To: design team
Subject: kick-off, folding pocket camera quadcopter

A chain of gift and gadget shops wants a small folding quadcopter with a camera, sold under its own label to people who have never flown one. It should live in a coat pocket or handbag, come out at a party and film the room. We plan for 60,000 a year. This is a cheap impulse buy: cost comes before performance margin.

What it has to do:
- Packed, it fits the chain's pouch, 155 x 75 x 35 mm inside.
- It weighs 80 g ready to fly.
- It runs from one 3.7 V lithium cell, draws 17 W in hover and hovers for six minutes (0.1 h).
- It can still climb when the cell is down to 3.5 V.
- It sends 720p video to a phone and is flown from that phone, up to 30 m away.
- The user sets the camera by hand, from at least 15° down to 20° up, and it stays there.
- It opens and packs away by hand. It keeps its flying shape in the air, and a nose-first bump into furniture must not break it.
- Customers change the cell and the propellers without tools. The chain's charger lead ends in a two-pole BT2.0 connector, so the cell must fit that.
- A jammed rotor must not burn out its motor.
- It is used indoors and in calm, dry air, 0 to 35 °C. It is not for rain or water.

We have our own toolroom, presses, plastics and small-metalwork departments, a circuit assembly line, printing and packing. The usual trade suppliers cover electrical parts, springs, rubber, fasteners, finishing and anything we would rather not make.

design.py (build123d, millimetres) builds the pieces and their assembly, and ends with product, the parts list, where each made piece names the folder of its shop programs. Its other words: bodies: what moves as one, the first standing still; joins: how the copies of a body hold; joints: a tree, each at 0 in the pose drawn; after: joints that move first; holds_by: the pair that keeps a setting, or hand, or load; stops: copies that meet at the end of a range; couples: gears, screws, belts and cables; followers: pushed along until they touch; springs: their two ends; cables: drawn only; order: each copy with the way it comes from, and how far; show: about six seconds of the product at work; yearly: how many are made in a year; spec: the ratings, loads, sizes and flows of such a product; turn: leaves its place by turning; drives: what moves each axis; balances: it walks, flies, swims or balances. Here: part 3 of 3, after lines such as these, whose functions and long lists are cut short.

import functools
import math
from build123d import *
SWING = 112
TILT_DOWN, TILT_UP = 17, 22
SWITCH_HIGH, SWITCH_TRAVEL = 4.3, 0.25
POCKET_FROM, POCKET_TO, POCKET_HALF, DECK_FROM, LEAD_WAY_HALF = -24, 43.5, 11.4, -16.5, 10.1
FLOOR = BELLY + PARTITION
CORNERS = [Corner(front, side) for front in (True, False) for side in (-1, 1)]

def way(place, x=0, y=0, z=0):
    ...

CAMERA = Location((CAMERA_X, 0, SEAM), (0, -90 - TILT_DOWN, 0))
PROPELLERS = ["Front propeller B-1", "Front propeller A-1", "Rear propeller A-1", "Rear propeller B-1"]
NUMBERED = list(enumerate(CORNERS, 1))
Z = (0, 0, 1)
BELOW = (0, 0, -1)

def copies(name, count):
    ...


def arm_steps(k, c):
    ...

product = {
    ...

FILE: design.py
    "order": [
        *[step for k, c in NUMBERED for step in arm_steps(k, c)],
        {"group": "camera", "steps": [
            {"put": ["Camera front-1"]},
            {"put": ["Camera module-1"], "from": way(CAMERA, z=-1), "travel": 14},
            {"put": copies("Camera foam", 2), "from": way(CAMERA, z=-1), "travel": 8},
            {"put": ["Camera back-1"], "from": way(CAMERA, z=-1), "travel": 10},
            {"put": ["Friction ring-1"], "from": (0, -1, 0), "travel": 5},
            {"put": ["Friction ring-2"], "from": (0, 1, 0), "travel": 5}]},
        {"group": "board", "steps": [
            {"put": ["Flight board-1"]},
            {"put": ["Switch body-1", "Switch plunger-1"], "from": Z, "travel": 8},
            {"put": [*copies("Socket", 4), *copies("Lamp socket", 3), "Video socket-1", "Barometer foam-1"], "from": Z, "travel": 8}]},
        {"group": "connector", "steps": [{"put": ["Power socket-1"]}, {"put": ["Power plug-1"], "from": (0, -1, 0), "travel": 6}]},
        {"group": "top", "steps": [
            {"put": ["Top shell-1"]},
            {"put": ["Power button-1"], "from": Z, "travel": 12},
            {"put": ["Spine-1"], "from": Z, "travel": 22}]},
        {"put": ["Chassis-1"]},
        {"put": ["Chin-1"], "from": (-1, 0, 0), "travel": 8},
        {"put": [*copies("Headlight lens", 2), "Tail lens-1"], "from": Z, "travel": 12},
        {"put": [*copies("White lamp", 2), "Red lamp-1", "Heat spreader-1"], "from": Z, "travel": 22},
        {"put": ["Thermal film-1"], "from": Z, "travel": 22},
        {"put": ["Video board-1"], "from": Z, "travel": 22},
        {"put": copies("Video screw", 2), "from": Z, "travel": 24},
        # The battery's socket goes down through the deck, and its leads into the saddle, before the board is screwed down on them
        {"put": ["@board"], "from": Z, "travel": 15},
        {"put": copies("Board screw", 4), "from": Z, "travel": 12},
        *[{"put": [f"@{c.name} arm"], "from": Z, "travel": 28} for c in CORNERS[::-1]],
        {"put": PROPELLERS[2:], "from": Z, "travel": 12},
        {"put": PROPELLERS[:2], "from": Z, "travel": 12},
        # The plugs come on the leads of the motors, lamps and video board; the motors' plugs have passed through the journals
        {"put": [*copies("Plug", 4), *copies("Lamp plug", 3), "Video plug-1"], "from": Z, "travel": 8},
        {"put": ["@camera"], "from": Z, "travel": 20},
        {"put": ["@top"], "from": Z, "travel": 20},
        {"put": copies("Body screw", 4), "from": BELOW, "travel": 28},
        {"put": [*copies("Foot", 4), "Cell pad-1"], "from": BELOW, "travel": 14},
        # The socket hangs out of the pocket on the board's leads; the cell is plugged in outside, and both are laid in
        {"put": ["Cell-1"], "from": BELOW, "travel": 18},
        {"put": ["@connector"], "from": BELOW, "travel": 18},
        {"put": ["Hatch-1"], "turn": {"at": (POCKET_FROM, 0, FLOOR), "axis": (0, 1, 0), "angle": 35}, "from": (0.82, 0, -0.57), "travel": 12},
    ],
    "show": [
        {"move": {"rear left fold": SWING, "rear right fold": SWING}, "seconds": 1},
        {"move": {"front left fold": SWING, "front right fold": SWING}, "seconds": 1},
        {"move": {"power button": SWITCH_TRAVEL}, "seconds": 0.2},
        {"move": {"power button": 0}, "light": True, "seconds": 0.2},
        {"move": {"camera tilt": TILT_DOWN + TILT_UP}, "seconds": 0.7},
        {"move": {f"{c.name} rotor": 2160 for c in CORNERS}, "seconds": 3, "steady": True},
    ],
    "spec": {"size": [137, 66, 30.5], "grams": 80, "volts": 3.7, "watts": 17, "run_hours": 0.1},
}
